We sell joints from a catalogue to laboratories and small firms that build their own robot arms. They need ready strain wave joint modules, so that they don't have to design gearing, bearings and drives themselves. A set has five modules: two wrists, an elbow, a shoulder and a turntable that presents work to the arm. Sales expects 1,000 sets a year, and wants one display stand for the shoulder.

| | Wrist (2) | Elbow | Shoulder | Turntable |
|---|---|---|---|---|
| Torque, rated / peak, N m | 1.65 / 3.3 | 16 / 45 | 31 / 66 | 8 / 11 |
| Output speed, rpm | 59 | 25 | 25 | 25 |
| Load on a 100 mm arm, kg | 1.5 | 15 | 30 | 8 |
| Width limit, mm | 45 | 80 | 110 | 70, plus 15 for cables |
| Length limit, mm | 65 | 80 | 110 | 95 |
| Mass limit, kg | 0.25 | 1.0 | 1.4 | 1.0 |
| Clear passage for cables, mm | 5 | 14 | 8 | none |

All turn endlessly and know their output angle at switch-on. The shoulder must hold its load when power fails or the stop button is pressed; the arm rests its other loads first.

The arm supplies 48 V, CAN and a separate 48 V stop line. The turntable runs from a cabinet drive: 220 V three-phase, at most 1.3 A, with an RS-485 encoder link and a 3.6 V back-up cell. It bolts to a 60 mm servo frame, four M4 on a 70 mm circle. The shoulder bolts to eight M3 at 45° and two opposite 4 mm dowels, on an 87 mm circle.

Use is indoors; the output end should reach IP54. Works cost should stay under €3,500 a set.

We have turning, milling, round grinding, sheet metal, presses, printers and electronics assembly. Regular suppliers cover castings, forgings, mouldings, heat treatment, coatings, motors, gears and bearings.

## Design

## What the loads ask

I call the types Mini (wrist), Large (elbow), Flanged (shoulder) and Square (turntable). The shoulder's load asks 30 × 9.81 × 0.1 = 29.4 N m, inside its 31 N m rating. Hung the other way, the same load tilts the output bearing by 29.4 N m.

At 100:1 the motors turn at 5,900 rpm in the Mini and 2,500 in the others. I assume 70% gear efficiency and add seal and bearing drag.

| Module | Motor torque needed, rated | Motor gives, rated / peak |
|---|---|---|
| Mini | 0.03 N m | 0.045 / 0.06 |
| Large | 0.30 | 0.4 / 0.8 |
| Flanged | 0.51 | 0.55 / 1.1 |
| Square | 0.14 | 0.15 / 0.19 |

The Square is tightest at peak: 11 / 100 / 0.7 + 0.026 drag = 0.183 N m against 0.19. Below 67% efficiency it would fall short and need a longer motor.

## Everything round one hole

| Choice | Alternative | Why it loses | Taken |
|---|---|---|---|
| Motor place | Beside the gear | Large: 70 + 54 = 124 mm wide, limit 80 | Ring motor on the axis |
| Ratio | 50:1 | Flanged needs 0.95 N m, so 29.5 mm of stack, not 17: 111 mm long, limit 110 | 100:1 |
| Output bearing | Two 50×65×7 ball bearings in the Large | Screw heads outside them bring the width to 65 + 2 × (5.5 + 2) = 80, the whole limit | One crossed roller bearing, with the screws through its ring |
| Output angle | Sensor at the front | Needs a second board, with leads past the gear | Tube that brings the angle to the rear |
| Brake | On the output | Must hold 31 N m itself | On the motor shaft |

From front to rear come the output, crossed rollers, gear cup, motor, end plate, board and cover. In the hollow modules a tube runs through all of it, turns with the output and lines the cable passage. Its bores are 6, 16 and 9 mm.

## Gear and cup screws

The gear sets are bought: size 8 in the Mini, 11 in the Square, 17 in the Large and Flanged. They have 200 teeth on the cup and 202 on the fixed ring.

At the Flanged's peak the cup wall, 0.3 mm at 21.15 mm radius, sees 66,000 / (2π × 21.15² × 0.3) = 78 MPa in shear. Its repeated bending is a matter for the life test.

Twelve M3 screws on a 24 mm circle clamp the cup's boss. At 66 N m and a friction of 0.15, each must pull 66 / 0.012 / 0.15 / 12 = 3.06 kN. That is 607 MPa on 5.03 mm², which suits class 12.9, with its proof stress of 970 MPa.

The cam must be oval, and our grinders do round work only. I therefore use steel that is hard as sold, grind the journals, and finish-mill the oval last from them. This avoids a bought-in grinding step, which helps the cost.

## The bearing that carries the arm

Rollers lean in and out by turns in two 90° grooves, so one row takes tilt, thrust and radial load. In the Flanged 44 rollers of 3 mm run on a 54 mm circle. Tilt puts about 8 × 29,400 / (54 × 44) = 99 N along the axis on the worst one. The load's weight adds 294 / 22 = 13 N, which makes 112 N, or 159 N square to its face.

The rollers go in through a side hole, which a pinned plug closes. The plug's groove lies 0.02 mm behind the raceway, so that no raised edge meets them.

In the Large, the gap between gear and bearing is filled by a 5.5 mm aluminium spacer. As part of the steel ring it would weigh about 30 g more. In the Flanged, the mounting flange takes that place.

## Holding the shoulder

The Flanged's bought brake holds 0.8 N m on the shaft, 80 at the output, against 66 peak. Its spacers are 19 mm long, against 6 in the Large. The same brake would make the Large 82.3 mm long, over its limit, and the brief doesn't ask for one there.

The stop line feeds the brake and enables the gate drivers of Large and Flanged. Pressing stop closes the brake even if a sinking load feeds the power rail. The Minis take their supply through the same button.

## Sensors, leads and mains

In the hollow modules two magnetic rings, one on the motor shaft and one on the tube, face their sensors on one board at 0.4 mm. The motor's five pins plug straight into it. Power chips give their heat to the rear cover through a pad.

The Square has a magnet on its shaft end, and the drive's cell keeps its turn count. Its two cables enter a side box, where the lid clamps them. A partition parts the 220 V cores from the encoder's. Housing, end plate, box and lid are nickel plated, so that earth reaches them. Tie screws alone would be a doubtful earth for the cover and end plate at 220 V. A tinned copper strap opposite the box therefore joins both to the housing, with an M2 screw in each of the three. Even across a hole it has (6 − 2.2) × 0.5 = 1.9 mm² of copper, while the cable's earth core has 1.3 mm² with its insulation.

## What each piece is made of

At 1,000 to 2,000 a year, round pieces come from bar without tooling. Bearing seat and stator bore are cut in one chucking.

| Pieces | Material | Process |
|---|---|---|
| Round housings, mounting flange, output ring | Aluminium 7075-T6, nickel | Turned, drilled; housings' keyways milled |
| Output flanges, hub disc, spacer | 7075-T6; hub disc and spacer anodised | Turned, drilled; flanges' head pockets milled |
| Square housing | 6061-T6, nickel | Turned, milled |
| End plates, rear covers | 6061-T6; Square's end plate nickel plated | Turned; covers and Square's end plate also milled |
| Camshafts, Mini and Large | 42CrMo4 | Turned, ground, cam milled |
| Camshafts, Flanged and Square | Wear steel 450 HB, for their oil seals | The same |
| Bearing rings, plugs | 100Cr6 | Turned soft, hardened, ground; Mini's and Large's head pockets milled before hardening |
| Tubes | Stainless 420 | Turned, hardened, ground |
| Clamp rings | Stainless 304 | Laser-cut |
| Large hub plate; Square output disc | 42CrMo4; stainless 303 | Turned |
| Cable box and lid; gasket | 6061-T6; NBR | Milled; laser-cut |
| Earth strap | Copper, tinned | Laser-cut |
| Boards | FR4 | Etched, soldered |
| Display cradle | PLA | Printed |

Motors, gears, ball bearings, rollers, seals, code rings and the brake are bought. Large and Flanged share end plate, clamp ring, loading plug, driver board and shaft bearings, for cost.

The cradle holds the Flanged's axis 87 mm up, so its 96 mm flange clears the table by 39 mm.

## Putting it together, and opening it again

1. Build the shaft, end plate, output bearing with gear cup, output flange with tube, board and cover aside.
2. Bond the shaft's front bearing and the stator into the housing. Press on the rear bearing and fit the end plate with its wave spring.
3. From the front, press in the oil seal if there is one and press the flexible bearing on the cam. Then fit the gear ring, the output bearing and the flange.
4. From the rear, fit the brake if there is one, the code rings, board and cover.

The Square has neither tube nor code rings; its earth strap and then its cable box go on last. Round covers have socket windows open to the rim, so they come off with the plugs in. Code rings screw on, so the tube can be drawn out. Stator and front bearing are bonded, so a failed motor means a new housing group.

## Check against the brief

Values run Mini, Large, Flanged, Square.

| Target | Verdict |
|---|---|
| Torque, speed, load | To be tested: the motors cover the torque at 70% efficiency; gear life and motor heat are unproven |
| Width | Met by the bodies: 40, 70, 96, 64.7 mm against 45, 80, 110, 70, the last with its earth strap; cable box 12 mm against 15. Room for the Mini's leads within 45 mm, and for the Large's power plug and its leads within 80 mm, is to be worked out |
| Length | Met: 57.5, 69.3, 98.5, 82.7 mm against 65, 80, 110, 95 |
| Mass | To be weighed: the pieces add up to about 0.25, 0.9, 1.4 and 1.0 kg without grease and the boards' components, so only the Large has a margin; what to lighten in the others must be settled before release |
| Passage | Met: 6, 16, 9 mm against 5, 14, 8 |
| Endless turning | Met by the modules alone: nothing stops the output. Cables led through the passages would twist, and need slip rings |
| Angle at switch-on | To be tested with the boards; the Square's depends on its drive's cell |
| Shoulder holds | Met at rest: 80 N m against 66; wear from stops at speed is to be tested |
| Mounting circles | Flanged met: eight 3.4 mm holes at 45° and two opposite 4 mm dowel holes, on 87 mm. Square missed: its holes lie on 70 mm, but its 62 mm collar needs an opening of that size, and won't enter the usual 50 mm pilot bore of a 60 mm frame. It needs an adapter with a 50 mm pilot; the adapter's weight, for which the Square has no margin, and the output's reach through the frame are to be worked out |
| Supplies and links | Sockets and cables provided; the boards are to be tested, and the Square's earth bond measured |
| IP54 at output | To be tested |
| Display stand | Tipping to be tested |
| 1,000 sets a year | Not shown: bar work needs no tooling, but the machine hours are still to be worked out |
| Cost | Open: shared pieces, bar stock and the milled cam help, but the prices of all pieces and the assembly have yet to be added up against €3,500 |

Weak spots, of which I accept only the last two:
- Only the Flanged has a brake. Pressing stop cuts the Large and the Minis at once, so their loads drop before the arm can rest them. A safety-rated delay relay must keep them powered until it has, with a reserve in the 48 V supply for power failures, and a stop line for the Large apart from the Flanged's, whose brake mustn't wait. The time lengthens every stop; it is to be worked out, as is how the arm rests its loads with the shoulder locked.
- The socket windows leave the rear unsealed.
- A milled cam may run less smoothly than a ground one.

## Dropped loads and a tight frame

The model below still lacks the delay relay with its reserve and the Large's own stop line, and the adapter. Both hold up release of the set, the adapter because the turntable is part of it. There are no slip rings either; whether the set must include them is a question for Sales.

design.py (build123d, millimetres) builds the pieces and their assembly, and ends with product, the parts list, where each made piece names the folder of its shop programs. Part 1 of 3:

FILE: design.py
"""Strain wave joint modules: five actuators of four types, one of them in a display cradle.

Mini     40 across, hollow, driver inside (two copies, B lying and D upright)
Large    70 across, wide bore, driver inside (A)
Flanged  96 flange, hollow, driver and holding brake inside (C)
Square   60 servo frame, solid output, for an outside 220 V drive (E)

A module's pieces are drawn about its axis: z = 0 is the plane it stands on, +z points to the output.
Sections are lists of (diameter, z), with a third figure where an edge has a chamfer of its own.
"""

import math
from collections import namedtuple
from functools import cache
from types import SimpleNamespace

from build123d import *


RATIO = 100  # 200 teeth on the flexspline, 202 on the circular spline; the output turns against the motor
EDGE = 0.2  # break on every turned edge
LEAD_IN = 0.4  # chamfer of outer rims
PILOT_PLAY = 0.02  # H7/g6 pilots
COVER_PLAY, LOOSE_PLAY = 0.04, 0.15  # on the pilots of the round covers, which carry a bearing, and of the square one
DOWEL_ROOM = 0.25  # along the second dowel's slot, and in the bore of the flange that the dowels locate
TIP_ROOM = 0.5  # in the output flanges, over the tips of the flexspline's screws
SEAM = 0.25  # left open at a round cover's rim, so that its screws seat it on the spacers
BOND_GAP = 0.06  # on diameter, for retaining compound
BEARING_GRIP = 0.01  # k5 journals
BEARING_BOND = 0.02  # the front bearing is bonded in its seat and locates the shaft both ways; the rear one slides
RUBBER_GRIP = 0.1  # on diameter, of seals and sleeves in their seats
SPIGOT = 1.5  # length of the flexspline's and the end plate's pilots
PILOT_DEPTH = 2  # of the output flange's seat
FINE_CORD = 0.6  # O-rings under the output flanges and the hub plate
WALL = 0.8  # shoulders behind bearings and seals
RACE_GAP = 0.6  # on diameter, each side of the roller circle
SPRING_ROOM = 0.7  # fitted height of the wave spring
STACK_ROOM = 0.5  # behind a stator, whose stack comes a lamination longer or shorter
TURN_ROOM = 1  # air round the stator's end turns
SLEEVE = 0.3  # wall of the insulating sleeves where leads pass through metal
AIR_GAP = 0.3
SLOTS, POLES = 12, 14
FLOOR = 1.4  # of the rear covers under their screws
HUB_Z, TUBE_Z = 0.2, 0.7  # rear faces of a cover's hub, and of the tube and its bearing
TUBE_UNDER = 0.08  # the tube's ground body under its seal's size, within h11
LIP_CONE = 0.8  # length of the 15 degree cone that leads the tube into its seal
SHORT_POST = 4  # spacers between board and cover
CHIP_H = 1.0  # height of sensors and power chips
PAD_SQUEEZE = 0.5  # of the thermal pads
CODE_GAP = 0.4  # between sensor and code ring
CODE_PITCH, RUN_OUT = 0.35, 1  # the code rings screw on, so that a module comes apart again
CODE_HUB, CODE_TOP = 6, 11  # where the output code ring begins and ends on the tube
CODE_SEAT = 13.8  # the camshaft's shoulder for the motor code ring
KEY_D, KEY_H = 2.5, 2  # the ear on the stator's last laminations
PIN_SOCKET_H = 4  # of the board's sockets for the motor's pins
BRAKE_FLOAT = 1  # of the brake's disc along its flats, each way
GASKET_T, GASKET_FITTED = 0.5, 0.4  # under the cable box
NOTCH_R, BOX_R = 3, 1.5  # milled inside corners
PITCH = {1.6: 0.35, 2: 0.4, 2.5: 0.45, 3: 0.5, 4: 0.7}  # ISO 261 coarse
CLEAR = {1.6: 1.8, 2: 2.2, 2.5: 2.7, 3: 3.2, 4: 4.5}
HEADS = {("ISO4762", 1.6): (3, 1.6), ("ISO4762", 2): (3.8, 2), ("ISO4762", 2.5): (4.5, 2.5), ("ISO4762", 3): (5.5, 3), ("ISO4762", 4): (7, 4),
         ("ISO7045", 1.6): (3.2, 1.3), ("ISO7045", 2): (4, 1.6), ("ISO7045", 2.5): (5, 2.1), ("ISO7380", 2.5): (4.7, 1.4)}

# Black cap screws are class 12.9, other black screws 10.9; every thread goes in with threadlocker
Screw = namedtuple("Screw", "standard d length")
Bearing = namedtuple("Bearing", "number bore od width")
Holes = namedtuple("Holes", "name mouths d depth tapped through flat sink reamed", defaults=(False, False, False, 0, False))
Slots = namedtuple("Slots", "name pcd angles width z depth")


def spaced(count, first=0):
    return [first + k * 360 / count for k in range(count)]


# Unless a type says otherwise: no collar on the ring, no seal before the front bearing, a relief of 0.8 at the raceways' roots, a wave spring of 0.15 strip
PLAIN = dict(collar_h=0, seal_w=0, root_w=0.8, spring_t=0.15, under_board=SHORT_POST)


def module(*tables, **sizes):
    """One type's sizes, and the heights that follow from them."""
    m = SimpleNamespace(**{key: value for table in (PLAIN, *tables, sizes) for key, value in table.items()})
    m.rim_top = m.face + m.rim_t
    m.ring_z = m.rim_top + m.spacer_t
    m.boss_top = m.face + m.boss_h
    m.gear_z = m.boss_top + 0.6
    m.gear_top = m.gear_z + m.gear_w
    m.ring_bore, m.inner_d = m.race_d + RACE_GAP, m.race_d - RACE_GAP
    m.lip_top = m.ring_top + m.collar_h
    m.seal_z = m.boss_top - m.seal_w
    m.front_z = m.seal_z - WALL - m.front.width
    m.stack_top = m.front_z - TURN_ROOM - m.end_turn
    m.stack_z = m.stack_top - m.stack
    m.plate_in = m.housing_z - m.dish
    m.rear_z = m.plate_in - 0.2 - m.rear.width
    m.spring_z = m.rear_z - SPRING_ROOM
    m.cup_seat = m.web_z + SPIGOT
    m.clamp_z = m.cup_seat - m.cup_boss_t - m.clamp_t
    m.board_top = m.board_z + m.board_t
    m.code_z = m.board_top + CHIP_H + CODE_GAP
    m.plate_back = m.board_top + m.post_h
    m.floor_top = m.board_z - m.under_board
    m.foot = m.board_z - SHORT_POST - FLOOR
    return m


MINI = module(
    name="Mini", shared={},
    # outside
    body_d=40, housing_z=18, face=37.3, rim_t=1.4, spacer_t=0, ring_d=40, ring_top=50.2, inner_top_d=30.6, inner_top=54.7,
    out_d=31, out_z=54.7, top=57.5, bore=6, bore_edge=0.5, recess_d=20, recess=0.3,
    side_thread=2, side_angles=spaced(8, 22.5), side_z=32.4, side_depth=3.5,
    ring_pcd=35.5, ring_angles=spaced(8, 22.5), ring_screw=Screw("ISO7045", 1.6, 14), ring_sink=1.3, ring_pocket=3.4,
    out_pcd=27, out_angles=[a for a in spaced(12) if a % 90], out_thread=2, out_screw=Screw("ISO7045", 1.6, 3), out_sink=1.6, out_pocket=4.2,
    # output bearing
    race_d=28, race_z=46.2, roller=2.5, rollers=28, root_w=0.5, inner_z=43.8, lip_od=30.8, lip_w=1.6, plug_at=56.25, plug_d=3.5, plug_length=5.4, pin_d=1.5, pin_length=10, pin_out=3.5,
    # size 8 gear
    gear_size=8, cup_id=20, cup_wall=0.15, band_d=20.9, gear_w=3.5, cam=(14.8, 14.4), balls=17, boss_d=24, boss_h=2, cord=0.6,
    web_z=49.2, cup_boss_d=14.6, cup_boss_t=2, clamp_t=1, cup_pcd=11.4, cup_count=8, cup_screw=Screw("ISO4762", 1.6, 5), pilot_d=20,
    # motor; its sealed front bearing keeps the gear's grease out
    stator_d=30, stator_bore=18, stack=10.5, end_turn=1.8, rotor_bore=14, key_at=75, front=Bearing("6702", 15, 21, 4), rear=Bearing("6701", 12, 18, 4),
    tube_d=8, tube_seal=(11, 2), tube_bearing=Bearing("MR117", 7, 11, 3), dish=0, plate_rim=0,
    # rear end
    cover_wall=1, post_pcd=33.4, post_angles=spaced(3, 15), post_af=3, post_h=8, post_thread=5, cover_screw=Screw("ISO4762", 1.6, 4),
    board_d=37.4, board_z=7, board_t=1, board_bore=9.2, code_d=(15, 17.4, 23.4), code_thread=11, pole_pairs=25,
    motor_pin_pcd=26, phase_angles=(160, 172, 184), sensor_angles=(282, 292), motor_pin=0.8,
    pad_at=225, pad_pcd=23, pad=(7.5, 11.5), sockets=[("socket", 75)],
    rated=1.65, peak=3.3, rpm=59, payload=1.5)

# What the two size 17 modules have in common
SIZE_17 = dict(
    shared=dict.fromkeys(["end plate", "rear bearing inner", "rear bearing outer", "front bearing inner", "front bearing outer", "wave spring", "shaft seal",
                          "flexible bearing", "clamp ring", "rollers", "lip seal", "lower O-ring", "upper O-ring", "motor code ring", "driver board",
                          "power socket", "bus socket", "brake socket", "pin socket", "short spacer", "thermal pad", "cover screw", "loading plug", "lead sleeve", "flexspline screw"], "Size 17"),
    body_d=70, rim_t=2.5, race_d=54, roller=3, rollers=44, lip_od=57, lip_w=1.9, plug_d=4.5, plug_length=7.4, pin_d=2, pin_out=5,
    gear_size=17, cup_id=42, cup_wall=0.3, band_d=43.6, gear_w=6.2, cam=(29.8, 28.9), balls=23, boss_d=46, boss_h=2, cord=1,
    cup_boss_d=30, cup_boss_t=2.5, clamp_t=1.5, cup_pcd=24, cup_count=12, cup_screw=Screw("ISO4762", 3, 8),
    stator_d=54, stator_bore=33, end_turn=2.1, rotor_bore=27, key_at=45, front=Bearing("6706", 30, 37, 4), rear=Bearing("6705", 25, 32, 4), spring_t=0.25, dish=1.5, plate_rim=2.5,
    cover_wall=1.5, post_pcd=59.5, post_angles=spaced(4), post_af=4.5, post_thread=9, cover_screw=Screw("ISO7380", 2.5, 4),
    board_d=66, board_z=6.9, board_t=1.6, board_bore=19.2, under_board=3, code_d=(26.4, 28, 34), code_thread=23, pole_pairs=38,
    motor_pin_pcd=48.4, phase_angles=(203, 225, 247), sensor_angles=(300, 308), motor_pin=1.5,
    inner_socket=("brake socket", 335, 28.5), brake_pcd=41.5, brake_screws=spaced(3, 90), brake_screw=Screw("ISO4762", 2, 16),
    pad_at=225, pad_pcd=37, pad=(6, 28), sockets=[("power socket", 45), ("bus socket", 117), ("bus socket", 149)], rpm=25)

LARGE = module(
    SIZE_17, name="Large",
    # outside
    neck_d=65, neck_top=27.5, housing_z=19.5, face=39, spacer_t=5.5, ring_d=70, ring_top=55.5, inner_top_d=55.6, inner_top=61,
    out_d=56.6, out_z=64.5, top=69.3, bore=16, bore_edge=1.2, recess_d=43, recess=0.3,
    side_thread=3, side_angles=spaced(16, -6.5), side_z=33.6, side_depth=4.5,
    ring_pcd=64, ring_angles=spaced(16), ring_screw=Screw("ISO4762", 3, 20), ring_sink=3.2, ring_pocket=6,
    out_pcd=50, out_angles=[a for a in spaced(20) if a % 90], out_thread=2.5, out_screw=Screw("ISO7045", 2.5, 10), out_sink=2.1, out_pocket=6,
    # inside; the sealed front bearing keeps the gear's grease from the motor
    race_z=50.8, inner_z=48.2, plug_at=56.25, pin_length=6, web_z=56.8, pilot_d=36, stack=12, tube_d=18, tube_seal=(24, 3), tube_bearing=Bearing("6703", 17, 23, 4), post_h=6,
    rated=16, peak=45, payload=15)

FLANGED = module(
    SIZE_17, name="Flanged",
    # outside
    face=60, spacer_t=5, ring_d=71, ring_top=84.5, inner_top_d=53.4, inner_top=91.5, out_d=54, out_z=91.5, top=98.5, bore=9, bore_edge=0.3,
    flange_d=96, flange_pcd=87, flange_hole=3.4, dowel_d=4, dowel_angles=spaced(2, 112.5),
    ring_pcd=65, ring_angles=spaced(8), ring_screw=Screw("ISO4762", 2.5, 30), ring_sink=3.5, ring_pocket=5,
    out_pcd=44, out_angles=[a + side for a in spaced(4) for side in (-15, 15)], out_thread=3, out_screw=Screw("ISO4762", 3, 8), out_sink=3.3, out_pocket=6.2,
    pilot_d=31.5, pilot_h=3, disc_d=22.5, disc_top=98, disc_pcd=17, disc_angles=spaced(6, 15), disc_screw=Screw("ISO4762", 2, 8), disc_pocket=4.1,
    # inside and behind the flange
    housing_z=32.5, race_z=78, inner_z=74, plug_at=247.5, pin_length=12, web_z=84, boss_h=3, seal_w=4, stack=17, disc_z=92, spline_pin=(3, 6), spline_pin_angles=spaced(2, 22.5),
    tube_d=12, tube_seal=(18, 3), tube_bearing=Bearing("6700", 10, 15, 4), post_h=19,
    brake_d=46, brake_coil=9, brake_leaf=1.5, brake_flats=23.5,
    rated=31, peak=66, payload=30)

SQUARE = module(
    name="Square", shared={},
    # outside
    side=62.6, relief=20.3, relief_r=5.2, corner=24.6, flange_z=40.6, flange_top=50.5, mount_pcd=70, mount_thread=4,
    body_d=62, housing_z=21.8, plate_rim=3, face=54.6, rim_t=1.7, spacer_t=0, ring_d=62, ring_top=69.5, collar_d=48.5, collar_h=1, inner_top_d=41.4, inner_top=72.7,
    out_d=45.5, out_z=72.7, top=82.7, ring_pcd=55, ring_angles=spaced(4), ring_screw=Screw("ISO4762", 3, 20), ring_sink=0,
    out_pcd=37.5, out_angles=[a + side for a in spaced(3) for side in (-30, 0, 30)], out_thread=3,
    tie=(17.4, -27), tie_screw=Screw("ISO4762", 3, 25), notch=(14.1, -23.5), notch_h=5.5,
    box_w=25.5, box_h=32, box_z=16.6, box_depth=6, lid_t=6, lid_pocket=6, lid_pocket_r=2.7, lid_sink=2.5, box_pitch=(19, 25.5), lid_screw=Screw("ISO4762", 2.5, 14),
    power_d=6.5, power_z=11, signal_d=6, signal_z=22,
    # inside
    race_d=42, race_z=65, roller=3, rollers=34, inner_z=62.4, lip_od=45, lip_w=1.9, plug_at=135, plug_d=4.5, plug_length=9.4, pin_d=1.5, pin_length=10, pin_out=6,
    gear_size=11, cup_id=27.6, cup_wall=0.25, band_d=28.7, gear_w=4.8, cam=(19.8, 19.2), balls=19, boss_d=33, boss_h=2, cord=1,
    web_z=68, cup_boss_d=17.8, cup_boss_t=2.5, clamp_t=1.5, cup_pcd=12, cup_count=6, cup_screw=Screw("ISO4762", 3, 10), pilot_d=30,
    stator_d=50, stator_bore=27, stack=8, end_turn=3.5, rotor_bore=15, seal_w=4, front=Bearing("6704", 20, 27, 4), rear=Bearing("6701", 12, 18, 4), dish=0, tube_d=0,
    post_pcd=32, post_angles=spaced(3, 90), post_af=3.5, post_h=6, post_thread=4, board_screw=Screw("ISO7045", 2, 5),
    board_d=40, board_z=9.2, board_t=1.6, magnet=(6, 2.5), magnet_out=1.5, cover_floor=3, inner_socket=("encoder socket", 270, 14),
    # in the cable box
    clamp_wall=5.5, box_wall=2.5, partition=1.5, signal_room=(5, 10.5), room_half=10, earth_nook=(6, 14), room_depth=4.2, grommet_wall=1, grommet_squeeze=0.9, guard=5,
    phase_hole=(8, 25.2), window_d=3.5, core_d=1.3, channel_z=11, earth=(2.6, 27.3), earth_screw=Screw("ISO4762", 3, 5), earth_washer=(3.2, 6, 0.4), lug_t=0.5,
    strap_w=6, strap_t=0.5, strap_pitch=6, strap_screw=Screw("ISO7045", 2, 4),
    rated=8, peak=11, rpm=25, payload=8)

# The mini's ring also has two socket screws in open pockets, and six spare mounting holes
MINI_NOTCHES, MINI_NOTCH_SCREW = spaced(2), Screw("ISO4762", 1.6, 14)
MINI_SPARES = [a for a in spaced(8) if a not in MINI_NOTCHES]

# Sockets (across, deep, high): JST GH with so many ways, and Amass XT30PW
GH_PITCH, GH_WAYS = 1.25, {"socket": 4, "bus socket": 4, "brake socket": 2, "encoder socket": 6}
SOCKETS = {**{kind: (GH_PITCH * ways + 3.25, 5, 4.25) for kind, ways in GH_WAYS.items()}, "power socket": (10.2, 13.1, 5.2)}
XT30_PITCH, XT30_HOLE = 5, 2.7
PLUG_DEEP, PLUG_HIGH, PLUG_IN = 5.7, 2.8, 3.5  # JST GHR plugs, and how deep they sit
# Mini Mate-N-Lok on the square module's cables: two by two ways for the motor, three by three for the encoder, so that neither enters the other's socket
DRIVE_PLUG_LENGTH, DRIVE_PLUG_PITCH, MOTOR_ROWS, ENCODER_ROWS = 24, 4.2, 2, 3

STAND = SimpleNamespace(width=159, depth=69, height=65.3, axis_z=87, play=0.4, hole_x=49.5, hole_y=(13, 40), hole_d=10, hole_depth=25,
                        skin=1.2, mesh=2.5, rib=0.9, courses=[(45, 0, 0.6), (-45, 0.6, 1.2)])  # ribs two beads wide


def unit(letter, m, at, turn=0):
    """A module on the table: its frame, and the frame of its output."""
    return SimpleNamespace(letter=letter, m=m, at=at, out=at * Rot(0, 0, turn))


LYING = Rot(90, 0, 0)
A = unit("A", LARGE, Pos(-138.8, 10.5, 0) * Rot(0, 0, 28), -36.5)
B = unit("B", MINI, Pos(-73.3, -34, MINI.body_d / 2) * Rot(0, 0, 35.5) * LYING * Rot(0, 0, -58.5))
C = unit("C", FLANGED, Pos(0, FLANGED.rim_top - 0.1, STAND.axis_z) * LYING * Rot(0, 0, 31.4), 11)
D = unit("D", MINI, Pos(69.5, -48.6, 0) * Rot(0, 0, -37.5))
E = unit("E", SQUARE, Pos(153.5, 30.4, 0) * Rot(0, 0, -51), 35)
UNITS = [A, B, C, D, E]

# ---------------------------------------------------------------- features

UP = (Align.CENTER, Align.CENTER, Align.MIN)


def polar(d, angle, z=0):
    return Vector(d / 2 * math.cos(math.radians(angle)), d / 2 * math.sin(math.radians(angle)), z)


def broken(section):
    """The section with a chamfer on each square outside corner."""
    section = [p for p, q in zip(section, section[1:] + section[:1]) if math.dist(p[:2], q[:2]) > 1e-6]
    points = [Vector(p[0] / 2, p[1]) for p in section]
    sense = sum(a.cross(b).Z for a, b in zip(points, points[1:] + points[:1]))
    out = []
    for k, p in enumerate(points):
        back, on = points[k - 1] - p, points[(k + 1) % len(points)] - p
        size = section[k][2] if len(section[k]) > 2 else min(EDGE, back.length / 2.5, on.length / 2.5)
        if size and p.X and abs(back.dot(on)) < 1e-6 and on.cross(back).Z * sense > 0:
            out += [p + back.normalized() * size, p + on.normalized() * size]
        elif abs(on.cross(back).Z) > 1e-9:
            out.append(p)
    return [(round(2 * p.X, 4), round(p.Y, 4)) for p in out]


def half_section(section):
    with BuildSketch(Plane.XZ) as sketch:
        Polygon(*[(d / 2, z) for d, z in section], align=None)
    return sketch.sketch


def ring(bore, od, z, top, edge=EDGE):
    return broken([(bore, z, edge), (od, z, edge), (od, top, edge), (bore, top, edge)])


def oval(major, minor, z=0):
    """The wave generator's outline: four tangent arcs."""
    with BuildSketch(Plane.XY.offset(z)) as sketch:
        with BuildLine():
            for start, end, radius in oval_arcs(major, minor):
                RadiusArc(start, end, -radius)
        make_face()
    return sketch.sketch


def oval_arcs(major, minor):
    shift = (major - minor) / 2 / (2 - math.sqrt(2))
    small, large = major / 2 - shift, minor / 2 + shift
    x, y = shift + small / math.sqrt(2), small / math.sqrt(2)
    corners = [(x, -y), (x, y), (-x, y), (-x, -y)]
    return [(corners[k], corners[(k + 1) % 4], (small, large)[k % 2]) for k in range(4)]


def from_front(pcd, angles, z):
    return [(polar(pcd, a, z), Vector(0, 0, -1)) for a in angles]


def from_rear(pcd, angles, z):
    return [(polar(pcd, a, z), Vector(0, 0, 1)) for a in angles]


def from_side(d, angles, z):
    return [(polar(d, a, z), -polar(2, a)) for a in angles]


def tapped(name, mouths, d, engaged, **more):
    """Blind threads that run 1.5 pitches past the screw's tip."""
    return Holes(name, mouths, d, round(engaged + 1.5 * PITCH[d] + 0.04, 1), tapped=True, **more)


def drilled_depth(holes):
    return holes.depth + (1.6 * PITCH[holes.d] if holes.tapped and not holes.through else 0)


def drill(patterns):
    """Cuts hole patterns into the part that is being built."""
    for h in patterns:
        with Locations(*[Location(Plane(at, z_dir=way)) for at, way in h.mouths]):
            Cylinder(h.d / 2, h.depth, align=UP, mode=Mode.SUBTRACT)
            if h.tapped and not h.through:
                Cylinder((h.d - PITCH[h.d]) / 2, drilled_depth(h), align=UP, mode=Mode.SUBTRACT)
            if h.sink:
                Cone(h.sink / 2, h.d / 2 - 0.1, (h.sink - h.d) / 2 + 0.1, align=UP, mode=Mode.SUBTRACT)


def slot(patterns):
    """Cuts screw head pockets that are open to the rim."""
    for s in patterns:
        with BuildSketch(Plane.XY.offset(s.z)) as sketch:
            with Locations(*[Location(polar(s.pcd + 2 * s.width, a), a) for a in s.angles]):
                SlotCenterToCenter(2 * s.width, s.width)
        extrude(sketch.sketch, -s.depth, mode=Mode.SUBTRACT)


def turned(section, holes=(), slots=()):
    with BuildPart() as part:
        revolve(half_section(section), Axis.Z)
        slot(slots)
        drill(holes)
    return part.part


def raceway(m, land_d, way):
    """A 90 degree V with its relief, from the front edge to the rear; way is +1 in the outer ring, -1 in the inner."""
    half = m.roller / math.sqrt(2)
    mouth, neck, root = half - RACE_GAP / 2, m.race_d + way * (2 * half - m.root_w), m.race_d + way * (2 * half + 0.2)
    return [(land_d, m.race_z + mouth), (neck, m.race_z + m.root_w / 2), (root, m.race_z + m.root_w / 2),
            (root, m.race_z - m.root_w / 2), (neck, m.race_z - m.root_w / 2), (land_d, m.race_z - mouth)]


def gland(m):
    """Outside diameter and depth of the O-ring rebate round the circular spline: 25% squeeze."""
    return m.ring_bore + 3 * m.cord, 0.75 * m.cord


# ---------------------------------------------------------------- housing and rear end

def housing_bore(m):
    """From the gear side back: seal seat if there is one, wall, front bearing seat, room for the end turns, stator seat"""
    od, bonded, seat = m.front.od, m.front.od + BEARING_BOND, m.stator_d + BOND_GAP
    seal = [(od, m.boss_top, 0.3), (od, m.seal_z)] if m.seal_w else []
    return [*seal, (od - 2, m.seal_z), (od - 2, m.seal_z - WALL), (bonded, m.seal_z - WALL), (bonded, m.front_z, 0.3),
            (m.stator_d - 1, m.front_z), (m.stator_d - 1, m.stack_top), (seat, m.stack_top), (seat, m.housing_z, 0.3)]


def housing_section(m):
    neck = [(m.neck_d, m.housing_z), (m.neck_d, m.neck_top), (m.body_d, m.neck_top)] if m is LARGE else [(m.body_d, m.housing_z)]
    boss = m.boss_d - PILOT_PLAY
    return broken([*neck, (m.body_d, m.face), (boss, m.face), (boss, m.boss_top, 0.3), *housing_bore(m)])


def ring_threads(m):
    angles = m.ring_angles + (MINI_NOTCHES if m is MINI else [])
    engaged = m.ring_screw.length - (m.ring_top - m.ring_sink - m.face)
    return tapped("ring screws", from_front(m.ring_pcd, angles, m.face), m.ring_screw.d, engaged, flat=m is MINI)


def housing_holes(m):
    holes = [ring_threads(m), tapped("spacers", from_rear(m.post_pcd, m.post_angles, m.housing_z), m.cover_screw.d, m.post_thread - (m.housing_z - m.plate_back))]
    if m is not FLANGED:
        holes.append(Holes("link screws", from_side(m.body_d, m.side_angles, m.side_z), m.side_thread, m.side_depth, tapped=True, sink=m.side_thread + 0.6))
    return holes


def keyway_depth(m):
    return m.stack_z + KEY_H + 0.5 - m.housing_z


def round_housing(m):
    with BuildPart() as part:
        revolve(half_section(housing_section(m)), Axis.Z)
        drill(housing_holes(m))
        with BuildSketch(Plane.XY.offset(m.housing_z)):  # the keyway turns the stator so that its pins meet their sockets
            with Locations(Location(polar(m.stator_d - KEY_D, m.key_at), m.key_at)):
                SlotCenterToCenter(KEY_D, KEY_D)
        extrude(amount=keyway_depth(m), mode=Mode.SUBTRACT)
    return part.part


def plate_seats(m):
    """The end plate from the spigot that enters the stator's seat in the housing, through the bearing seat, to its hub"""
    od, lip, spigot = m.rear.od, m.spring_z - WALL, m.stator_d + BOND_GAP - PILOT_PLAY
    top = min(m.housing_z + SPIGOT, m.stack_z - STACK_ROOM)
    return [(spigot, m.housing_z), (spigot, top), (m.stator_d - 1.8, top), (m.stator_d - 1.8, m.plate_in),
            (od + PILOT_PLAY, m.plate_in, 0.3), (od + PILOT_PLAY, m.spring_z), (od - 3, m.spring_z), (od - 3, lip), (od + 4, lip), (od + 4, m.plate_back)]


def end_plate_section(m):
    pilot = m.body_d - 2 * m.cover_wall - COVER_PLAY
    seam = m.housing_z - m.plate_rim
    rim = [(pilot, seam), (m.body_d, seam), (m.body_d, m.housing_z)] if m.plate_rim else [(pilot, m.housing_z)]
    return broken([(pilot, m.plate_back, 0.3), *rim, *plate_seats(m)])


def motor_pin_angles(m):
    return m.phase_angles + m.sensor_angles


def end_plate_holes(m):
    """Holes for the spacers, the motor's pins and the optional brake"""
    thick = m.plate_in - m.plate_back
    holes = [Holes("spacers", from_rear(m.post_pcd, m.post_angles, m.plate_back), CLEAR[m.cover_screw.d], m.housing_z - m.plate_back, through=True),
             Holes("motor pins", from_rear(m.motor_pin_pcd, motor_pin_angles(m), m.plate_back), m.motor_pin + 2 * SLEEVE, thick, through=True)]
    if m is not MINI:
        holes.append(Holes("brake screws", from_rear(m.brake_pcd, m.brake_screws, m.plate_back), m.brake_screw.d, thick, tapped=True, through=True))
    return holes


def cover_rim(m):
    return m.housing_z - m.plate_rim - SEAM


def cover_section(m):
    """A cup whose hub seats the tube's bearing."""
    inside, od = m.body_d - 2 * m.cover_wall, m.tube_bearing.od
    return broken([(od - 1, HUB_Z), (od + 3, HUB_Z), (od + 3, m.foot), (m.body_d, m.foot, LEAD_IN), (m.body_d, cover_rim(m)), (inside, cover_rim(m)), (inside, m.floor_top),
                   (od - BEARING_GRIP, m.floor_top, 0.3), (od - BEARING_GRIP, TUBE_Z), (od - 1, TUBE_Z)])


def cover_holes(m):
    holes = [Holes("cover screws", from_rear(m.post_pcd, m.post_angles, m.foot), CLEAR[m.cover_screw.d], FLOOR, through=True)]
    if m.under_board < SHORT_POST:
        holes.append(Holes("spacer seats", from_front(m.post_pcd, m.post_angles, m.floor_top), m.post_af + 1, SHORT_POST - m.under_board, flat=True))
    return holes


def cover_windows(m):
    """Angle, width and sill of the window round each socket. It is open to the rim, so the cover comes off with the plugs in"""
    return [(angle, round(SOCKETS[kind][0] + 2), m.board_z - 0.3) for kind, angle in m.sockets]


def rear_cover(m):
    with BuildPart() as part:
        revolve(half_section(cover_section(m)), Axis.Z)
        drill(cover_holes(m))
        for angle, width, sill in cover_windows(m):
            with BuildSketch(Plane.XY.offset(sill)):
                with Locations(Location(polar(m.body_d, angle), angle)):
                    Rectangle(6 * m.cover_wall, width)
            extrude(amount=m.housing_z, mode=Mode.SUBTRACT)
    return part.part


def socket_mouth(m):
    """The outer sockets stand on tongues in the cover's windows, so that a plug's latch lies outside, under the finger."""
    return m.body_d / 2 - 1


def power_pins(m):
    """Where the XT30's two pins go through the board."""
    return [polar(2 * (socket_mouth(m) - SOCKETS[kind][1]), angle) + polar(XT30_PITCH, angle + side) for kind, angle in m.sockets if kind == "power socket" for side in (-90, 90)]


def pin_hole(m):
    """For the tail of a pin socket."""
    return m.motor_pin + 0.1


def socket_holes(m):
    return [(at, XT30_HOLE) for at in power_pins(m)] + [(polar(m.motor_pin_pcd, a), pin_hole(m)) for a in motor_pin_angles(m)]


def board(m):
    """The bare board, underside at z = 0"""
    screw = m.board_screw if m is SQUARE else m.cover_screw
    with BuildPart() as part:
        with BuildSketch() as sketch:
            Circle(m.board_d / 2)
            if m.tube_d:
                for angle, width, _ in cover_windows(m):
                    with Locations(Location(polar(m.body_d, angle), angle)):
                        Rectangle(m.body_d / 2, width - 0.6)
                Circle(m.body_d / 2, mode=Mode.INTERSECT)
                fillet([v for v in sketch.vertices() if abs(Vector(v).length - m.board_d / 2) < 0.01 and abs(v.Y) > 0.01], 0.6)
                Circle(m.board_bore / 2, mode=Mode.SUBTRACT)
            with Locations(*[polar(m.post_pcd, a) for a in m.post_angles]):
                Circle(CLEAR[screw.d] / 2, mode=Mode.SUBTRACT)
            for at, d in socket_holes(m) if m.tube_d else ():
                with Locations(at):
                    Circle(d / 2, mode=Mode.SUBTRACT)
        extrude(amount=m.board_t)
    return part.part


# ---------------------------------------------------------------- camshaft

def shaft_end(m):
    return m.code_z + m.magnet_out if m is SQUARE else CODE_TOP + 0.3


def seal_land(m):
    """Diameter and start of the land ahead of the front journal; the bearing passes over it without a mark."""
    return m.front.bore - 0.04, m.front_z + m.front.width + 0.2


def camshaft_section(m, stock=0):
    """stock: left on the diameter of journals and land for grinding."""
    front, rear, land, land_z = m.front.bore + BEARING_GRIP + stock, m.rear.bore + BEARING_GRIP + stock, seal_land(m)[0] + stock, seal_land(m)[1]
    collar, seat, stub, rear_top, end = m.front.bore + 1.8, m.rotor_bore - BOND_GAP, m.rear.bore - BOND_GAP, m.rear_z + m.rear.width, shaft_end(m)
    tail = [(m.code_thread, end), (m.code_thread, CODE_SEAT), (stub, CODE_SEAT)] if m.tube_d else [(stub, end)]
    cam = m.cam[0] + 0.1
    outside = [*tail, (stub, m.rear_z), (rear, m.rear_z + 0.3), (rear, rear_top), (seat, rear_top), (seat, m.stack_top), (collar, m.stack_top), (collar, m.front_z),
               (front, m.front_z), (front, land_z - 0.2), (land, land_z), (land, m.gear_z - 0.5), (cam, m.gear_z - 0.2), (cam, m.gear_top, 0.5)]
    if m is SQUARE:
        pocket, depth = m.magnet[0] + 0.1, m.magnet[1] - m.magnet_out  # the magnet stands clear of the steel
        return broken([*outside, (0, m.gear_top), (0, end + depth), (pocket, end + depth), (pocket, end)])
    (seal_od, seal_w), bore = m.tube_seal, m.tube_d + (0.8 if m is MINI else 1)
    return broken([*outside, (seal_od, m.gear_top), (seal_od, m.gear_top - seal_w), (bore, m.gear_top - seal_w), (bore, end)])


def brake_z(m):
    """Rear face of the brake's disc."""
    return m.plate_back - m.brake_coil - 2 * m.brake_leaf


def flats_top(m):
    return brake_z(m) + 2 * m.brake_leaf + BRAKE_FLOAT


def camshaft(m):
    """The oval lifts the teeth by one module."""
    with BuildPart() as part:
        revolve(half_section(camshaft_section(m)), Axis.Z)
        with BuildSketch(Plane.XY.offset(m.gear_z)):
            Circle(m.front.bore)
            add(oval(*m.cam), mode=Mode.SUBTRACT)
        extrude(amount=m.gear_w, mode=Mode.SUBTRACT)
        if m is FLANGED:  # two flats drive the brake's disc
            with Locations(*[(0, side * (m.brake_flats / 2 + 1), 0) for side in (1, -1)]):
                Box(m.rear.bore, 2, flats_top(m), align=UP, mode=Mode.SUBTRACT)
    return part.part


# ---------------------------------------------------------------- crossed roller bearing

def skirt_z(m):
    """Over a spacer or flange the ring has a skirt, which reaches down the circular spline's pilot to the O-ring"""
    return m.rim_top + gland(m)[1]


def outer_ring_section(m):
    od, lip_z = gland(m)[0], m.lip_top - m.lip_w
    mouth = [(m.ring_bore, skirt_z(m)), (od, skirt_z(m)), (od, m.ring_z, 0 if m.spacer_t else 0.1)]
    collar = [(m.collar_d, m.ring_top), (m.collar_d, m.lip_top)] if m.collar_h else []
    return broken([(m.ring_d, m.ring_z), (m.ring_d, m.ring_top, 0.3), *collar, (m.lip_od, m.lip_top), (m.lip_od, lip_z), (m.ring_bore, lip_z), *raceway(m, m.ring_bore, 1), *mouth])


def outer_ring_holes(m):
    height = m.ring_top - m.ring_z
    holes = [Holes("ring screws", from_front(m.ring_pcd, m.ring_angles + (MINI_NOTCHES if m is MINI else []), m.ring_top), CLEAR[m.ring_screw.d], height, through=True),
             Holes("loading hole", from_side(m.ring_d, [m.plug_at], m.race_z), m.plug_d, (m.ring_d - m.race_d) / 2, through=True, reamed=True),
             Holes("plug pin", from_rear(m.race_d + 2 * m.pin_out, [m.plug_at], m.ring_z), m.pin_d, m.pin_length + 0.5)]
    if m in (MINI, FLANGED):
        holes.append(Holes("screw heads", from_front(m.ring_pcd, m.ring_angles, m.ring_top), m.ring_pocket, m.ring_sink, flat=True))
    if m is MINI:
        holes.append(tapped("spare mounting holes", from_front(m.ring_pcd, MINI_SPARES, m.ring_top), 2, 2.4))
    return holes


def outer_ring_slots(m):
    angles = MINI_NOTCHES if m is MINI else m.ring_angles if m is LARGE else []
    return [Slots("screw head pockets", m.ring_pcd, angles, m.ring_pocket, m.ring_top, m.ring_sink)] if angles else []


def cup_room(m):
    return m.band_d + 1


def web(m):
    """The middle of the output: a bore for the tube, and underneath the seat of the flexspline's boss"""
    bore = m.tube_d + 0.2 if m.tube_d else 0
    return bore, [(bore, m.cup_seat), (m.cup_boss_d, m.cup_seat), (m.cup_boss_d, m.web_z)]


def pilot_floor(m):
    return m.out_z - PILOT_DEPTH


def out_face(m):
    """Underside of the output flange; the square module's disc seats on its pilot, and stands clear here."""
    return m.out_z + (0.1 if m is SQUARE else 0)


def pilot_seat(m):
    """The output flange's seat. Its O-ring, squeezed 25%, lies outside the flexspline's screw holes and the tube"""
    od, floor = m.pilot_d + 3 * FINE_CORD, out_face(m) - 0.75 * FINE_CORD
    return [(od, m.out_z, 0.1), (od, floor), (m.pilot_d, floor), (m.pilot_d, pilot_floor(m)), (web(m)[0], pilot_floor(m))]


def tube_nose(m):
    return m.tube_d - 0.2


def tube_gland(m):
    """Diameter and depth of the O-ring rebate round the flanged module's tube: 25% squeeze"""
    return tube_nose(m) + 1.5 * m.cord, 1.4 * m.cord


def inner_ring_section(m):
    bore, underside = web(m)
    shoulder = m.ring_top + 0.3
    outside = [(cup_room(m), m.inner_z), (m.inner_d, m.inner_z), *raceway(m, m.inner_d, -1)[::-1],
               (m.inner_d, shoulder), (m.inner_top_d, shoulder), (m.inner_top_d, m.inner_top)]
    if m is LARGE:
        od, floor = cup_room(m) + 3 * FINE_CORD, m.inner_top - 0.75 * FINE_CORD
        return broken([*outside, (od, m.inner_top, 0.1), (od, floor), (cup_room(m), floor)])
    if m is FLANGED:
        pilot, top, (od, depth) = m.pilot_d - PILOT_PLAY, m.inner_top + m.pilot_h, tube_gland(m)
        seat = m.disc_d + PILOT_PLAY  # centres the hub disc, and with it the tube
        middle = [(pilot, m.inner_top), (pilot, top, 0.3), (seat, top), (seat, m.disc_z), (od, m.disc_z), (od, m.disc_z - depth), (bore, m.disc_z - depth)]
    else:
        middle = pilot_seat(m)
    return broken([*outside, *middle, *underside, (cup_room(m), m.web_z)])


def cup_angles(m):
    return spaced(m.cup_count)


def cup_engaged(m):
    return m.cup_screw.length - m.clamp_t - m.cup_boss_t


def inner_ring_holes(m):
    cup = from_rear(m.cup_pcd, cup_angles(m), m.cup_seat)
    web_t = pilot_floor(m) - m.cup_seat
    if m is SQUARE:
        return [Holes("flexspline screws", cup, CLEAR[m.cup_screw.d], web_t, through=True)]
    engaged = m.out_screw.length - (m.top - m.out_sink - m.inner_top)
    holes = [tapped("output screws", from_front(m.out_pcd, spaced(4), m.inner_top), m.out_screw.d, engaged),
             tapped("link screws", from_front(m.out_pcd, m.out_angles, m.inner_top), m.out_thread, engaged + (0.3 if m is MINI else 0))]
    if m is MINI:
        holes.append(Holes("flexspline screws", cup, m.cup_screw.d, web_t, tapped=True, through=True))
    if m is FLANGED:
        holes += [tapped("flexspline screws", cup, m.cup_screw.d, cup_engaged(m)),
                  tapped("hub disc screws", from_front(m.disc_pcd, m.disc_angles, m.disc_z), m.disc_screw.d, m.disc_screw.length - (m.disc_top - m.disc_screw.d - m.disc_z))]
    return holes


def plug_section(m):
    """Along the plug, from the roller circle outward; it goes in with liquid gasket"""
    tip = RACE_GAP / 2 + 0.05
    return broken([(0, tip), (m.plug_d - PILOT_PLAY, tip, 0), (m.plug_d - PILOT_PLAY, tip + m.plug_length), (0, tip + m.plug_length)])


def plug_holes(m):
    return [Holes("pin", [(Vector(m.plug_d / 2, 0, m.pin_out), Vector(-1, 0, 0))], m.pin_d, m.plug_d, through=True)]


def plug_vee(m):
    """Depth of the V in the plug's tip, from the roller circle: 0.02 behind the raceway, so that the rollers run over it without a step."""
    return m.roller / math.sqrt(2) + 0.02


def loading_plug(m):
    """Its V is a piece of the raceway, curved about the ring's axis."""
    vee = plug_vee(m)
    with BuildPart() as part:
        revolve(half_section(plug_section(m)), Axis.Z)
        with BuildSketch(Plane.XZ):
            Polygon((-vee, 0), (vee, 0), (0, vee), align=None)
        revolve(axis=Axis((0, 0, -m.race_d / 2), (1, 0, 0)), mode=Mode.SUBTRACT)
        drill(plug_holes(m))
    return part.part


# ---------------------------------------------------------------- output side

def cup_bore(m):
    return m.tube_d + 0.4 if m.tube_d else 6


def clamp_section(m):
    return ring(cup_bore(m), m.cup_boss_d - 0.2, 0, m.clamp_t, 0)


def clamp_holes(m):
    return [Holes("flexspline screws", from_front(m.cup_pcd, cup_angles(m), m.clamp_t), CLEAR[m.cup_screw.d], m.clamp_t, through=True)]


def tube_top(m):
    return m.top - (2 if m is FLANGED else m.recess + m.bore_edge + 0.2)


def tube_thread(m):
    """Diameter, start and end of the thread for the output code ring."""
    return m.tube_d - 0.5, CODE_HUB - 0.5, CODE_TOP - LIP_CONE


def tube_section(m, stock=0):
    """From the rear: journal, thread, the cone that seats the code ring and opens the seal's lip, ground body, bonded nose"""
    (thread, start, end), journal, body, nose, top = tube_thread(m), m.tube_bearing.bore - PILOT_PLAY + stock, m.tube_d - TUBE_UNDER + stock, tube_nose(m), tube_top(m)
    socket, cone_top = m.disc_z - tube_gland(m)[1] if m is FLANGED else pilot_floor(m), end + LIP_CONE * (body - thread) / (body - stock - thread)
    return broken([(m.bore, TUBE_Z, 0.1), (journal, TUBE_Z, EDGE + stock / 2), (journal, start - 0.6), (thread, start), (thread, end), (body, cone_top),
                   (body, socket - 1), (nose, socket - 0.6), (nose, top), (m.bore, top)])


def tube_socket(m, z):
    socket = tube_nose(m) + BOND_GAP
    return [(m.bore, tube_top(m), 0), (socket, tube_top(m)), (socket, z)]


def flange_section(m):
    pilot, floor, low, relief = m.pilot_d - PILOT_PLAY, m.top - m.recess, pilot_floor(m) + 0.1, m.cup_pcd + m.cup_screw.d + 1
    return broken([(pilot, low), (pilot, m.out_z), (m.out_d, m.out_z), (m.out_d, m.top, 0.3), (m.recess_d + 2 * m.recess, m.top), (m.recess_d, floor),
                   (m.bore, floor, m.bore_edge), *tube_socket(m, low + TIP_ROOM), (relief, low + TIP_ROOM), (relief, low)])


def flange_holes(m):
    thick = m.top - m.out_z
    holes = [Holes("link screws", from_front(m.out_pcd, m.out_angles, m.top), CLEAR[m.out_thread], thick, through=True, sink=CLEAR[m.out_thread] + 0.5),
             Holes("output screws", from_front(m.out_pcd, spaced(4), m.top), CLEAR[m.out_screw.d], thick, through=True)]
    if m is FLANGED:
        holes.append(Holes("screw heads", from_front(m.out_pcd, spaced(4), m.top), m.out_pocket, m.out_sink, flat=True))
    return holes


def flange_slots(m):
    return [Slots("screw head pockets", m.out_pcd, spaced(4), m.out_pocket, m.top, m.out_sink)]


def hub_plate_section(m):
    _, underside = web(m)
    spigot = cup_room(m) - PILOT_PLAY
    return broken([(spigot, m.web_z, 0.3), (spigot, m.inner_top), (m.out_d, m.inner_top), (m.out_d, m.out_z), *pilot_seat(m), *underside])


def hub_plate_holes(m):
    return [Holes("output and link screws", from_front(m.out_pcd, spaced(4) + m.out_angles, m.out_z), CLEAR[m.out_thread], m.out_z - m.inner_top, through=True),
            Holes("flexspline screws", from_front(m.cup_pcd, cup_angles(m), pilot_floor(m)), m.cup_screw.d, pilot_floor(m) - m.cup_seat, tapped=True, through=True)]


def spacer_section(m):
    """The large module's black spacer is centred on the outer ring's skirt; the flanged one's mounting flange is located by its dowels, and clears the skirt."""
    play, od = (DOWEL_ROOM, m.flange_d) if m is FLANGED else (PILOT_PLAY, m.ring_d)
    return ring(gland(m)[0] + play, od, m.rim_top, m.ring_z, 0.3)


def spacer_holes(m):
    holes = [Holes("ring screws", from_front(m.ring_pcd, m.ring_angles, m.ring_z), CLEAR[m.ring_screw.d], m.spacer_t, through=True)]
    if m is FLANGED:
        holes += [Holes("mounting screws", from_front(m.flange_pcd, m.ring_angles, m.ring_z), m.flange_hole, m.spacer_t, through=True, sink=m.flange_hole + 1),
                  Holes("dowels", from_front(m.flange_pcd, m.dowel_angles, m.ring_z), m.dowel_d, m.spacer_t, through=True, sink=m.dowel_d + 0.8, reamed=True),
                  Holes("spline dowels", from_front(m.ring_pcd, m.spline_pin_angles, m.ring_z), m.spline_pin[0], m.spacer_t, through=True, sink=m.spline_pin[0] + 0.6, reamed=True)]
    return holes


def output_ring_section(m):
    return ring(m.pilot_d, m.out_d, m.out_z, m.top, LEAD_IN)


def hub_disc_section(m):
    return broken([(m.disc_d, m.disc_z, 0.3), (m.disc_d, m.disc_top), (m.bore, m.disc_top, m.bore_edge), *tube_socket(m, m.disc_z)])


def hub_disc_holes(m):
    mouths = from_front(m.disc_pcd, m.disc_angles, m.disc_top)
    return [Holes("screws", mouths, CLEAR[m.disc_screw.d], m.disc_top - m.disc_z, through=True), Holes("screw heads", mouths, m.disc_pocket, m.disc_screw.d, flat=True)]


def output_disc_section(m):
    pilot, z = m.pilot_d - PILOT_PLAY, pilot_floor(m)
    return broken([(0, z), (pilot, z), (pilot, out_face(m)), (m.out_d, out_face(m), LEAD_IN), (m.out_d, m.top, LEAD_IN), (0, m.top)])


def output_disc_holes(m):
    z = pilot_floor(m)
    return [tapped("link screws", from_front(m.out_pcd, m.out_angles, m.top), m.out_thread, 5, sink=m.out_thread + 0.6),
            tapped("flexspline screws", from_rear(m.cup_pcd, cup_angles(m), z), m.cup_screw.d, m.cup_screw.length - (z - m.clamp_z))]


# ---------------------------------------------------------------- the square module's body

def quarters(points):
    """The points of one corner, repeated round the axis."""
    return [(*[round(v, 6) for v in Vector(*p[:2]).rotate(Axis.Z, a)][:2], *p[2:]) for a in spaced(4) for p in points]


def body_outline(m):
    """Corners (x, y, radius) of the square with a relief for each mounting screw."""
    return quarters([(m.relief, -m.side / 2, 0), (m.relief, -m.relief, m.relief_r), (m.side / 2, -m.relief, 0)])


def flange_outline(m):
    return quarters([(m.corner, -m.side / 2, 0), (m.side / 2, -m.corner, 0)])


def outline(corners, z=0):
    with BuildSketch(Plane.XY.offset(z)) as sketch:
        Polygon(*[p[:2] for p in corners], align=None)
        for x, y, radius in corners:
            if radius:
                fillet(sketch.vertices().sort_by_distance((x, y, 0))[0], radius)
    return sketch.sketch


def tie_mouths(m, z):
    return [(Vector(x, y, z), Vector(0, 0, 1)) for x, y in quarters([m.tie])]


def box_side(m, spots):
    """Mouths on the wall under the cable box, from (x, z)."""
    return [(Vector(x, -m.side / 2, z), Vector(0, 1, 0)) for x, z in spots]


def wall_under_box(m, x, width):
    """Greatest thickness of that wall across an opening."""
    return m.side / 2 - math.sqrt((m.stator_d / 2) ** 2 - (abs(x) + width / 2) ** 2)


def box_screws(m, rows=(1, -1)):
    return [(side * m.box_pitch[0] / 2, row * m.box_pitch[1] / 2) for row in rows for side in (1, -1)]


def box_threads(m, row):
    engaged = m.lid_screw.length - (m.box_depth + m.lid_t - m.lid_sink)
    return tapped("cable box screws", box_side(m, [(x, m.box_z + z) for x, z in box_screws(m, [row])]), m.lid_screw.d, engaged)


def strap_z(m, row):
    """Height of the earth strap's screws: row -1 in the cover, 0 in the end plate's rim, 1 in the housing."""
    return m.housing_z - m.plate_rim / 2 + row * m.strap_pitch


def strap_thread(m, row):
    mouth = (Vector(0, m.side / 2, strap_z(m, row)), Vector(0, -1, 0))
    return tapped("earth strap screw", [mouth], m.strap_screw.d, m.strap_screw.length - m.strap_t)


def square_housing_holes(m):
    return [ring_threads(m),
            Holes("mounting screws", from_front(m.mount_pcd, spaced(4, 45), m.flange_top), CLEAR[m.mount_thread], m.flange_top - m.flange_z, through=True, sink=5),  # 60 servo frame
            tapped("tie screws", tie_mouths(m, m.housing_z), m.tie_screw.d, m.tie_screw.length - (m.housing_z - m.notch_h)), box_threads(m, 1),
            Holes("motor leads", box_side(m, [m.phase_hole]), m.window_d, wall_under_box(m, m.phase_hole[0], m.window_d) + 0.3, through=True, flat=True),
            tapped("earth screw", box_side(m, [m.earth]), m.earth_screw.d, m.earth_screw.length - m.lug_t - m.earth_washer[2], flat=True),
            strap_thread(m, 1)]


def square_core_section(m, blank):
    """The round faces of the square housing: collar, pilot and bores, in a blank of that diameter."""
    boss = m.boss_d - PILOT_PLAY
    return broken([(blank, m.housing_z, 0), (blank, m.flange_top, 0), (m.body_d, m.flange_top), (m.body_d, m.face), (boss, m.face), (boss, m.boss_top, 0.3), *housing_bore(m)])


@cache
def make_square_housing():
    m = SQUARE
    with BuildPart() as part:
        extrude(outline(body_outline(m), m.housing_z), m.flange_z - m.housing_z)
        extrude(outline(flange_outline(m), m.flange_z), m.top - m.flange_z)
        revolve(half_section(square_core_section(m, 2 * m.side)), Axis.Z, mode=Mode.INTERSECT)
        drill(square_housing_holes(m))
    return part.part


def square_plate_section(m, blank):
    pilot, seam = m.stator_d - LOOSE_PLAY, m.housing_z - m.plate_rim
    return broken([(pilot, m.plate_back, 0.3), (pilot, seam), (blank, seam, 0), (blank, m.housing_z, 0), *plate_seats(m)])


def square_plate_holes(m):
    return [Holes("tie screws", tie_mouths(m, m.housing_z - m.plate_rim), CLEAR[m.tie_screw.d], m.plate_rim, through=True),
            Holes("spacers", from_rear(m.post_pcd, m.post_angles, m.plate_back), m.board_screw.d, m.plate_in - m.plate_back, tapped=True, through=True),
            strap_thread(m, 0)]


@cache
def make_square_end_plate():
    m = SQUARE
    with BuildPart() as part:
        extrude(outline(body_outline(m)), m.top)
        revolve(half_section(square_plate_section(m, 2 * m.side)), Axis.Z, mode=Mode.INTERSECT)
        drill(square_plate_holes(m))
    return part.part


def square_cover_section(m, blank):
    top, bore = m.housing_z - m.plate_rim, m.stator_d
    return broken([(0, 0), (blank, 0, 0), (blank, top, 0), (bore, top, 0.3), (bore, m.cover_floor), (0, m.cover_floor)])


def square_cover_holes(m):
    return [Holes("tie screws", tie_mouths(m, m.notch_h), CLEAR[m.tie_screw.d], m.housing_z - m.plate_rim - m.notch_h, through=True), box_threads(m, -1), strap_thread(m, -1)]

def channel(m):
    """Middle, width and depth of the slot for the encoder's cores. It is open to the cover's rim, so they are plugged in before the cover goes on"""
    width = m.signal_room[0]
    x = m.clamp_wall - m.box_w / 2 + width / 2
    return x, width, wall_under_box(m, x, width) + 0.3


@cache
def make_square_rear_cover():
    m = SQUARE
    with BuildPart() as part:
        extrude(outline(body_outline(m)), m.top)
        revolve(half_section(square_cover_section(m, 2 * m.side)), Axis.Z, mode=Mode.INTERSECT)
        with BuildSketch():
            with PolarLocations(0, 4):
                with Locations(m.notch):
                    RectangleRounded(m.side / 2, m.side / 2, NOTCH_R, align=(Align.MIN, Align.MAX))
        extrude(amount=m.notch_h, mode=Mode.SUBTRACT)
        x, width, depth = channel(m)
        with BuildSketch(Plane.XZ.offset(m.side / 2)):
            SlotCenterPoint((x, m.housing_z), (x, m.channel_z), width)
        extrude(amount=-depth, mode=Mode.SUBTRACT)
        drill(square_cover_holes(m))
    return part.part


# Box, lid and gasket are drawn with the face toward the module at z = 0, and y up the module. Box and lid part on the cables' axes, so that the lid's
# screws clamp both cables in their sleeves. A partition keeps the 220 V cores from the encoder's. The lid and the body's seams are closed with liquid gasket.

def box_rooms(m):
    """Corners (x, y, radius) of the encoder's room, of the bay where the motor cable ends, of the way up for its cores, and of the lid's room over both"""
    (width, height), (nook_x, nook_y), low, r = m.signal_room, m.earth_nook, -m.room_half, BOX_R
    left, right = m.clamp_wall - m.box_w / 2, m.box_w / 2 - m.box_wall
    middle, under, top = left + width + m.partition, -m.partition, m.phase_hole[1] - m.box_z + m.window_d / 2
    return ([(left, 0, r), (left + width, 0, r), (left + width, height, r), (left, height, r)],
            [(left, low, r), (nook_x, low, r), (nook_x, under, r), (left, under, r)],
            [(middle, low, r), (right, low, r), (right, top, r), (nook_x, top, 0), (nook_x, nook_y, r), (middle, nook_y, r)],
            [(left, low, r), (nook_x, low, r), (nook_x, -low, r), (middle, -low, r), (middle, under, 0), (left, under, r)])


def cable_seats(m):
    """y and diameter of the seat for each cable's sleeve"""
    return [(z - m.box_z, d + 2 * m.grommet_wall - m.grommet_squeeze) for d, z in ((m.power_d, m.power_z), (m.signal_d, m.signal_z))]


def cut_cable_seats(m, z):
    with BuildSketch(Plane.YZ.offset(-m.box_w / 2)) as sketch:
        for y, d in cable_seats(m):
            with Locations((y, z)):
                Circle(d / 2)
    extrude(sketch.sketch, m.clamp_wall + BOX_R, mode=Mode.SUBTRACT)


def box_t(m):
    return m.box_depth - GASKET_FITTED


def box_holes(m, thick):
    return [Holes("screws", [(Vector(x, y, thick), Vector(0, 0, -1)) for x, y in box_screws(m)], CLEAR[m.lid_screw.d], thick, through=True)]


def box_plate(m, thick):
    """The outline of box and gasket, with both openings and the screw holes."""
    signal, _, way_up, _ = box_rooms(m)
    with BuildPart() as part:
        Box(m.box_w, m.box_h, thick, align=UP)
        for room in (signal, way_up):
            extrude(outline(room), thick, mode=Mode.SUBTRACT)
        drill(box_holes(m, thick))
    return part.part


@cache
def make_square_box_gasket():
    return box_plate(SQUARE, GASKET_T)


@cache
def make_square_cable_box():
    m = SQUARE
    with BuildPart() as part:
        add(box_plate(m, box_t(m)))
        extrude(outline(box_rooms(m)[1], box_t(m)), -m.room_depth, mode=Mode.SUBTRACT)
        cut_cable_seats(m, box_t(m))
    return part.part


@cache
def make_square_box_lid():
    m = SQUARE
    signal, *_, power = box_rooms(m)
    with BuildPart() as part:
        Box(m.box_w, m.box_h, m.lid_t, align=UP)
        with BuildSketch(Plane.XY.offset(m.lid_t)):
            with GridLocations(m.box_w, m.box_h, 2, 2):
                RectangleRounded(2 * m.lid_pocket, 2 * m.lid_pocket, m.lid_pocket_r)
        extrude(amount=-m.lid_sink, mode=Mode.SUBTRACT)
        for room in (signal, power):
            extrude(outline(room), m.room_depth, mode=Mode.SUBTRACT)
        cut_cable_seats(m, 0)
        drill(box_holes(m, m.lid_t))
    return part.part


@cache
def make_square_earth_strap():
    """Joins cover and end plate to the housing; its face toward the module is at z = 0, and y is up the module."""
    m = SQUARE
    with BuildPart() as part:
        with BuildSketch():
            RectangleRounded(m.strap_w, 3 * m.strap_pitch, 1)
            with GridLocations(0, m.strap_pitch, 1, 3):
                Circle(CLEAR[m.strap_screw.d] / 2, mode=Mode.SUBTRACT)
        extrude(amount=m.strap_t)
    return part.part


# ---------------------------------------------------------------- the cradle

@cache
def make_cradle():
    s = STAND
    with BuildPart() as part:
        Box(s.width, s.depth, s.height, align=(Align.CENTER, Align.MIN, Align.MIN))
        with BuildSketch(Plane.XZ):  # the seat
            with Locations((0, s.axis_z + s.play / 2)):
                Circle((FLANGED.body_d + s.play) / 2)
        extrude(amount=-s.depth, mode=Mode.SUBTRACT)
        with Locations(*[(side * s.hole_x, y, s.height) for side in (1, -1) for y in s.hole_y]):
            Hole(s.hole_d / 2, s.hole_depth)
        for lean, y, depth in s.courses:  # the open grid on the front: two courses of ribs that cross, one laid on the other
            with BuildSketch(Plane.XZ.offset(-y)):
                with Locations(Location((0, s.height / 2), lean)):
                    with GridLocations(s.mesh, 0, int(s.width / s.mesh) + 1, 1):
                        Rectangle(s.mesh - s.rib, s.width)
                with Locations((0, s.height / 2)):
                    Rectangle(s.width - 2 * s.skin, s.height - 2 * s.skin, mode=Mode.INTERSECT)
                with Locations((0, s.axis_z)):
                    Circle(FLANGED.body_d / 2 + s.skin, mode=Mode.SUBTRACT)
            extrude(amount=-depth, mode=Mode.SUBTRACT)
    return part.part


# ---------------------------------------------------------------- bought parts

@cache
def screw(s):
    head_d, head_h = HEADS[s.standard, s.d]
    crown = {"ISO4762": (0.9, 0.92), "ISO7045": (0.45, 0.6), "ISO7380": (0.25, 0.45)}[s.standard]
    with BuildPart() as part:
        revolve(half_section([(0, -s.length), (0.76 * s.d, -s.length), (s.d, 0.12 * s.d - s.length), (s.d, 0), (head_d, 0),
                              (head_d, crown[0] * head_h), (crown[1] * head_d, head_h), (0, head_h)]), Axis.Z)
        with BuildSketch(Plane.XY.offset(head_h)):
            if s.standard == "ISO7045":
                Rectangle(s.d, s.d / 4)
                Rectangle(s.d / 4, s.d)
            else:
                RegularPolygon((0.4 if s.standard == "ISO4762" else 0.3) * s.d, 6, major_radius=False)
        extrude(amount=-0.55 * head_h, mode=Mode.SUBTRACT)
    return part.part


@cache
def bearing_ring(b, outer):
    """One ring of a sealed thin-section ball bearing; the outer one carries the seals and the row of balls."""
    section, pitch = (b.od - b.bore) / 2, (b.od + b.bore) / 2
    inner_od, outer_bore, ball = b.bore + 0.6 * section, b.od - 0.6 * section, 0.55 * section
    with BuildPart() as part:
        revolve(half_section(ring(outer_bore, b.od, 0, b.width) if outer else ring(b.bore, inner_od, 0, b.width)), Axis.Z)
        with Locations((0, 0, b.width / 2)):
            Torus(pitch / 2, ball / 2 + (0 if outer else 0.02), mode=Mode.ADD if outer else Mode.SUBTRACT)
        for z in (0.3, b.width - 0.7) if outer else ():
            revolve(half_section(ring(inner_od + 0.1, outer_bore + 0.1, z, z + 0.4, 0)), Axis.Z)
    return part.part


def lip_seal(bore, od, width):
    """Open side up, and drawn as free: the lip is 0.2 under its size, the rim over its seat."""
    t, od = (od - bore) / 3, od + RUBBER_GRIP
    return turned([(bore + 0.6 * t, 0), (od - 0.4, 0), (od, 0.2), (od, width), (od - t, width), (od - t, 0.35 * width), (bore + 1.3 * t, 0.35 * width),
                   (bore + t, 0.9 * width), (bore + 0.3 * t, 0.9 * width), (bore - 0.2, 0.7 * width)])


def o_ring(bore, cord):
    with BuildPart() as part:
        Torus((bore + cord) / 2, cord / 2)
    return part.part


def wave_spring(m):
    """Free, it is twice as high as its room; it is drawn only 0.2 higher"""
    od, strip, high = m.rear.od - 0.3, m.spring_t, SPRING_ROOM + 0.2
    wave = [((k / 12 - 0.5) * (od + 1), (high - strip) * (1 + math.cos(k * math.pi / 3)) / 2) for k in range(13)]
    with BuildPart() as part:
        with BuildSketch(Plane.XZ):
            with BuildLine():
                lower = Spline(*wave)
                upper = Spline(*[(x, z + strip) for x, z in wave])
                Line(lower @ 0, upper @ 0)
                Line(lower @ 1, upper @ 1)
            make_face()
        extrude(amount=od, both=True)
        revolve(half_section(ring(od - 2.2, od, -1, 2)), Axis.Z, mode=Mode.INTERSECT)
    return part.part


def tooth_w(m):
    return 0.12 * m.stator_bore


def slot_d(m):
    return 0.88 * m.stator_d
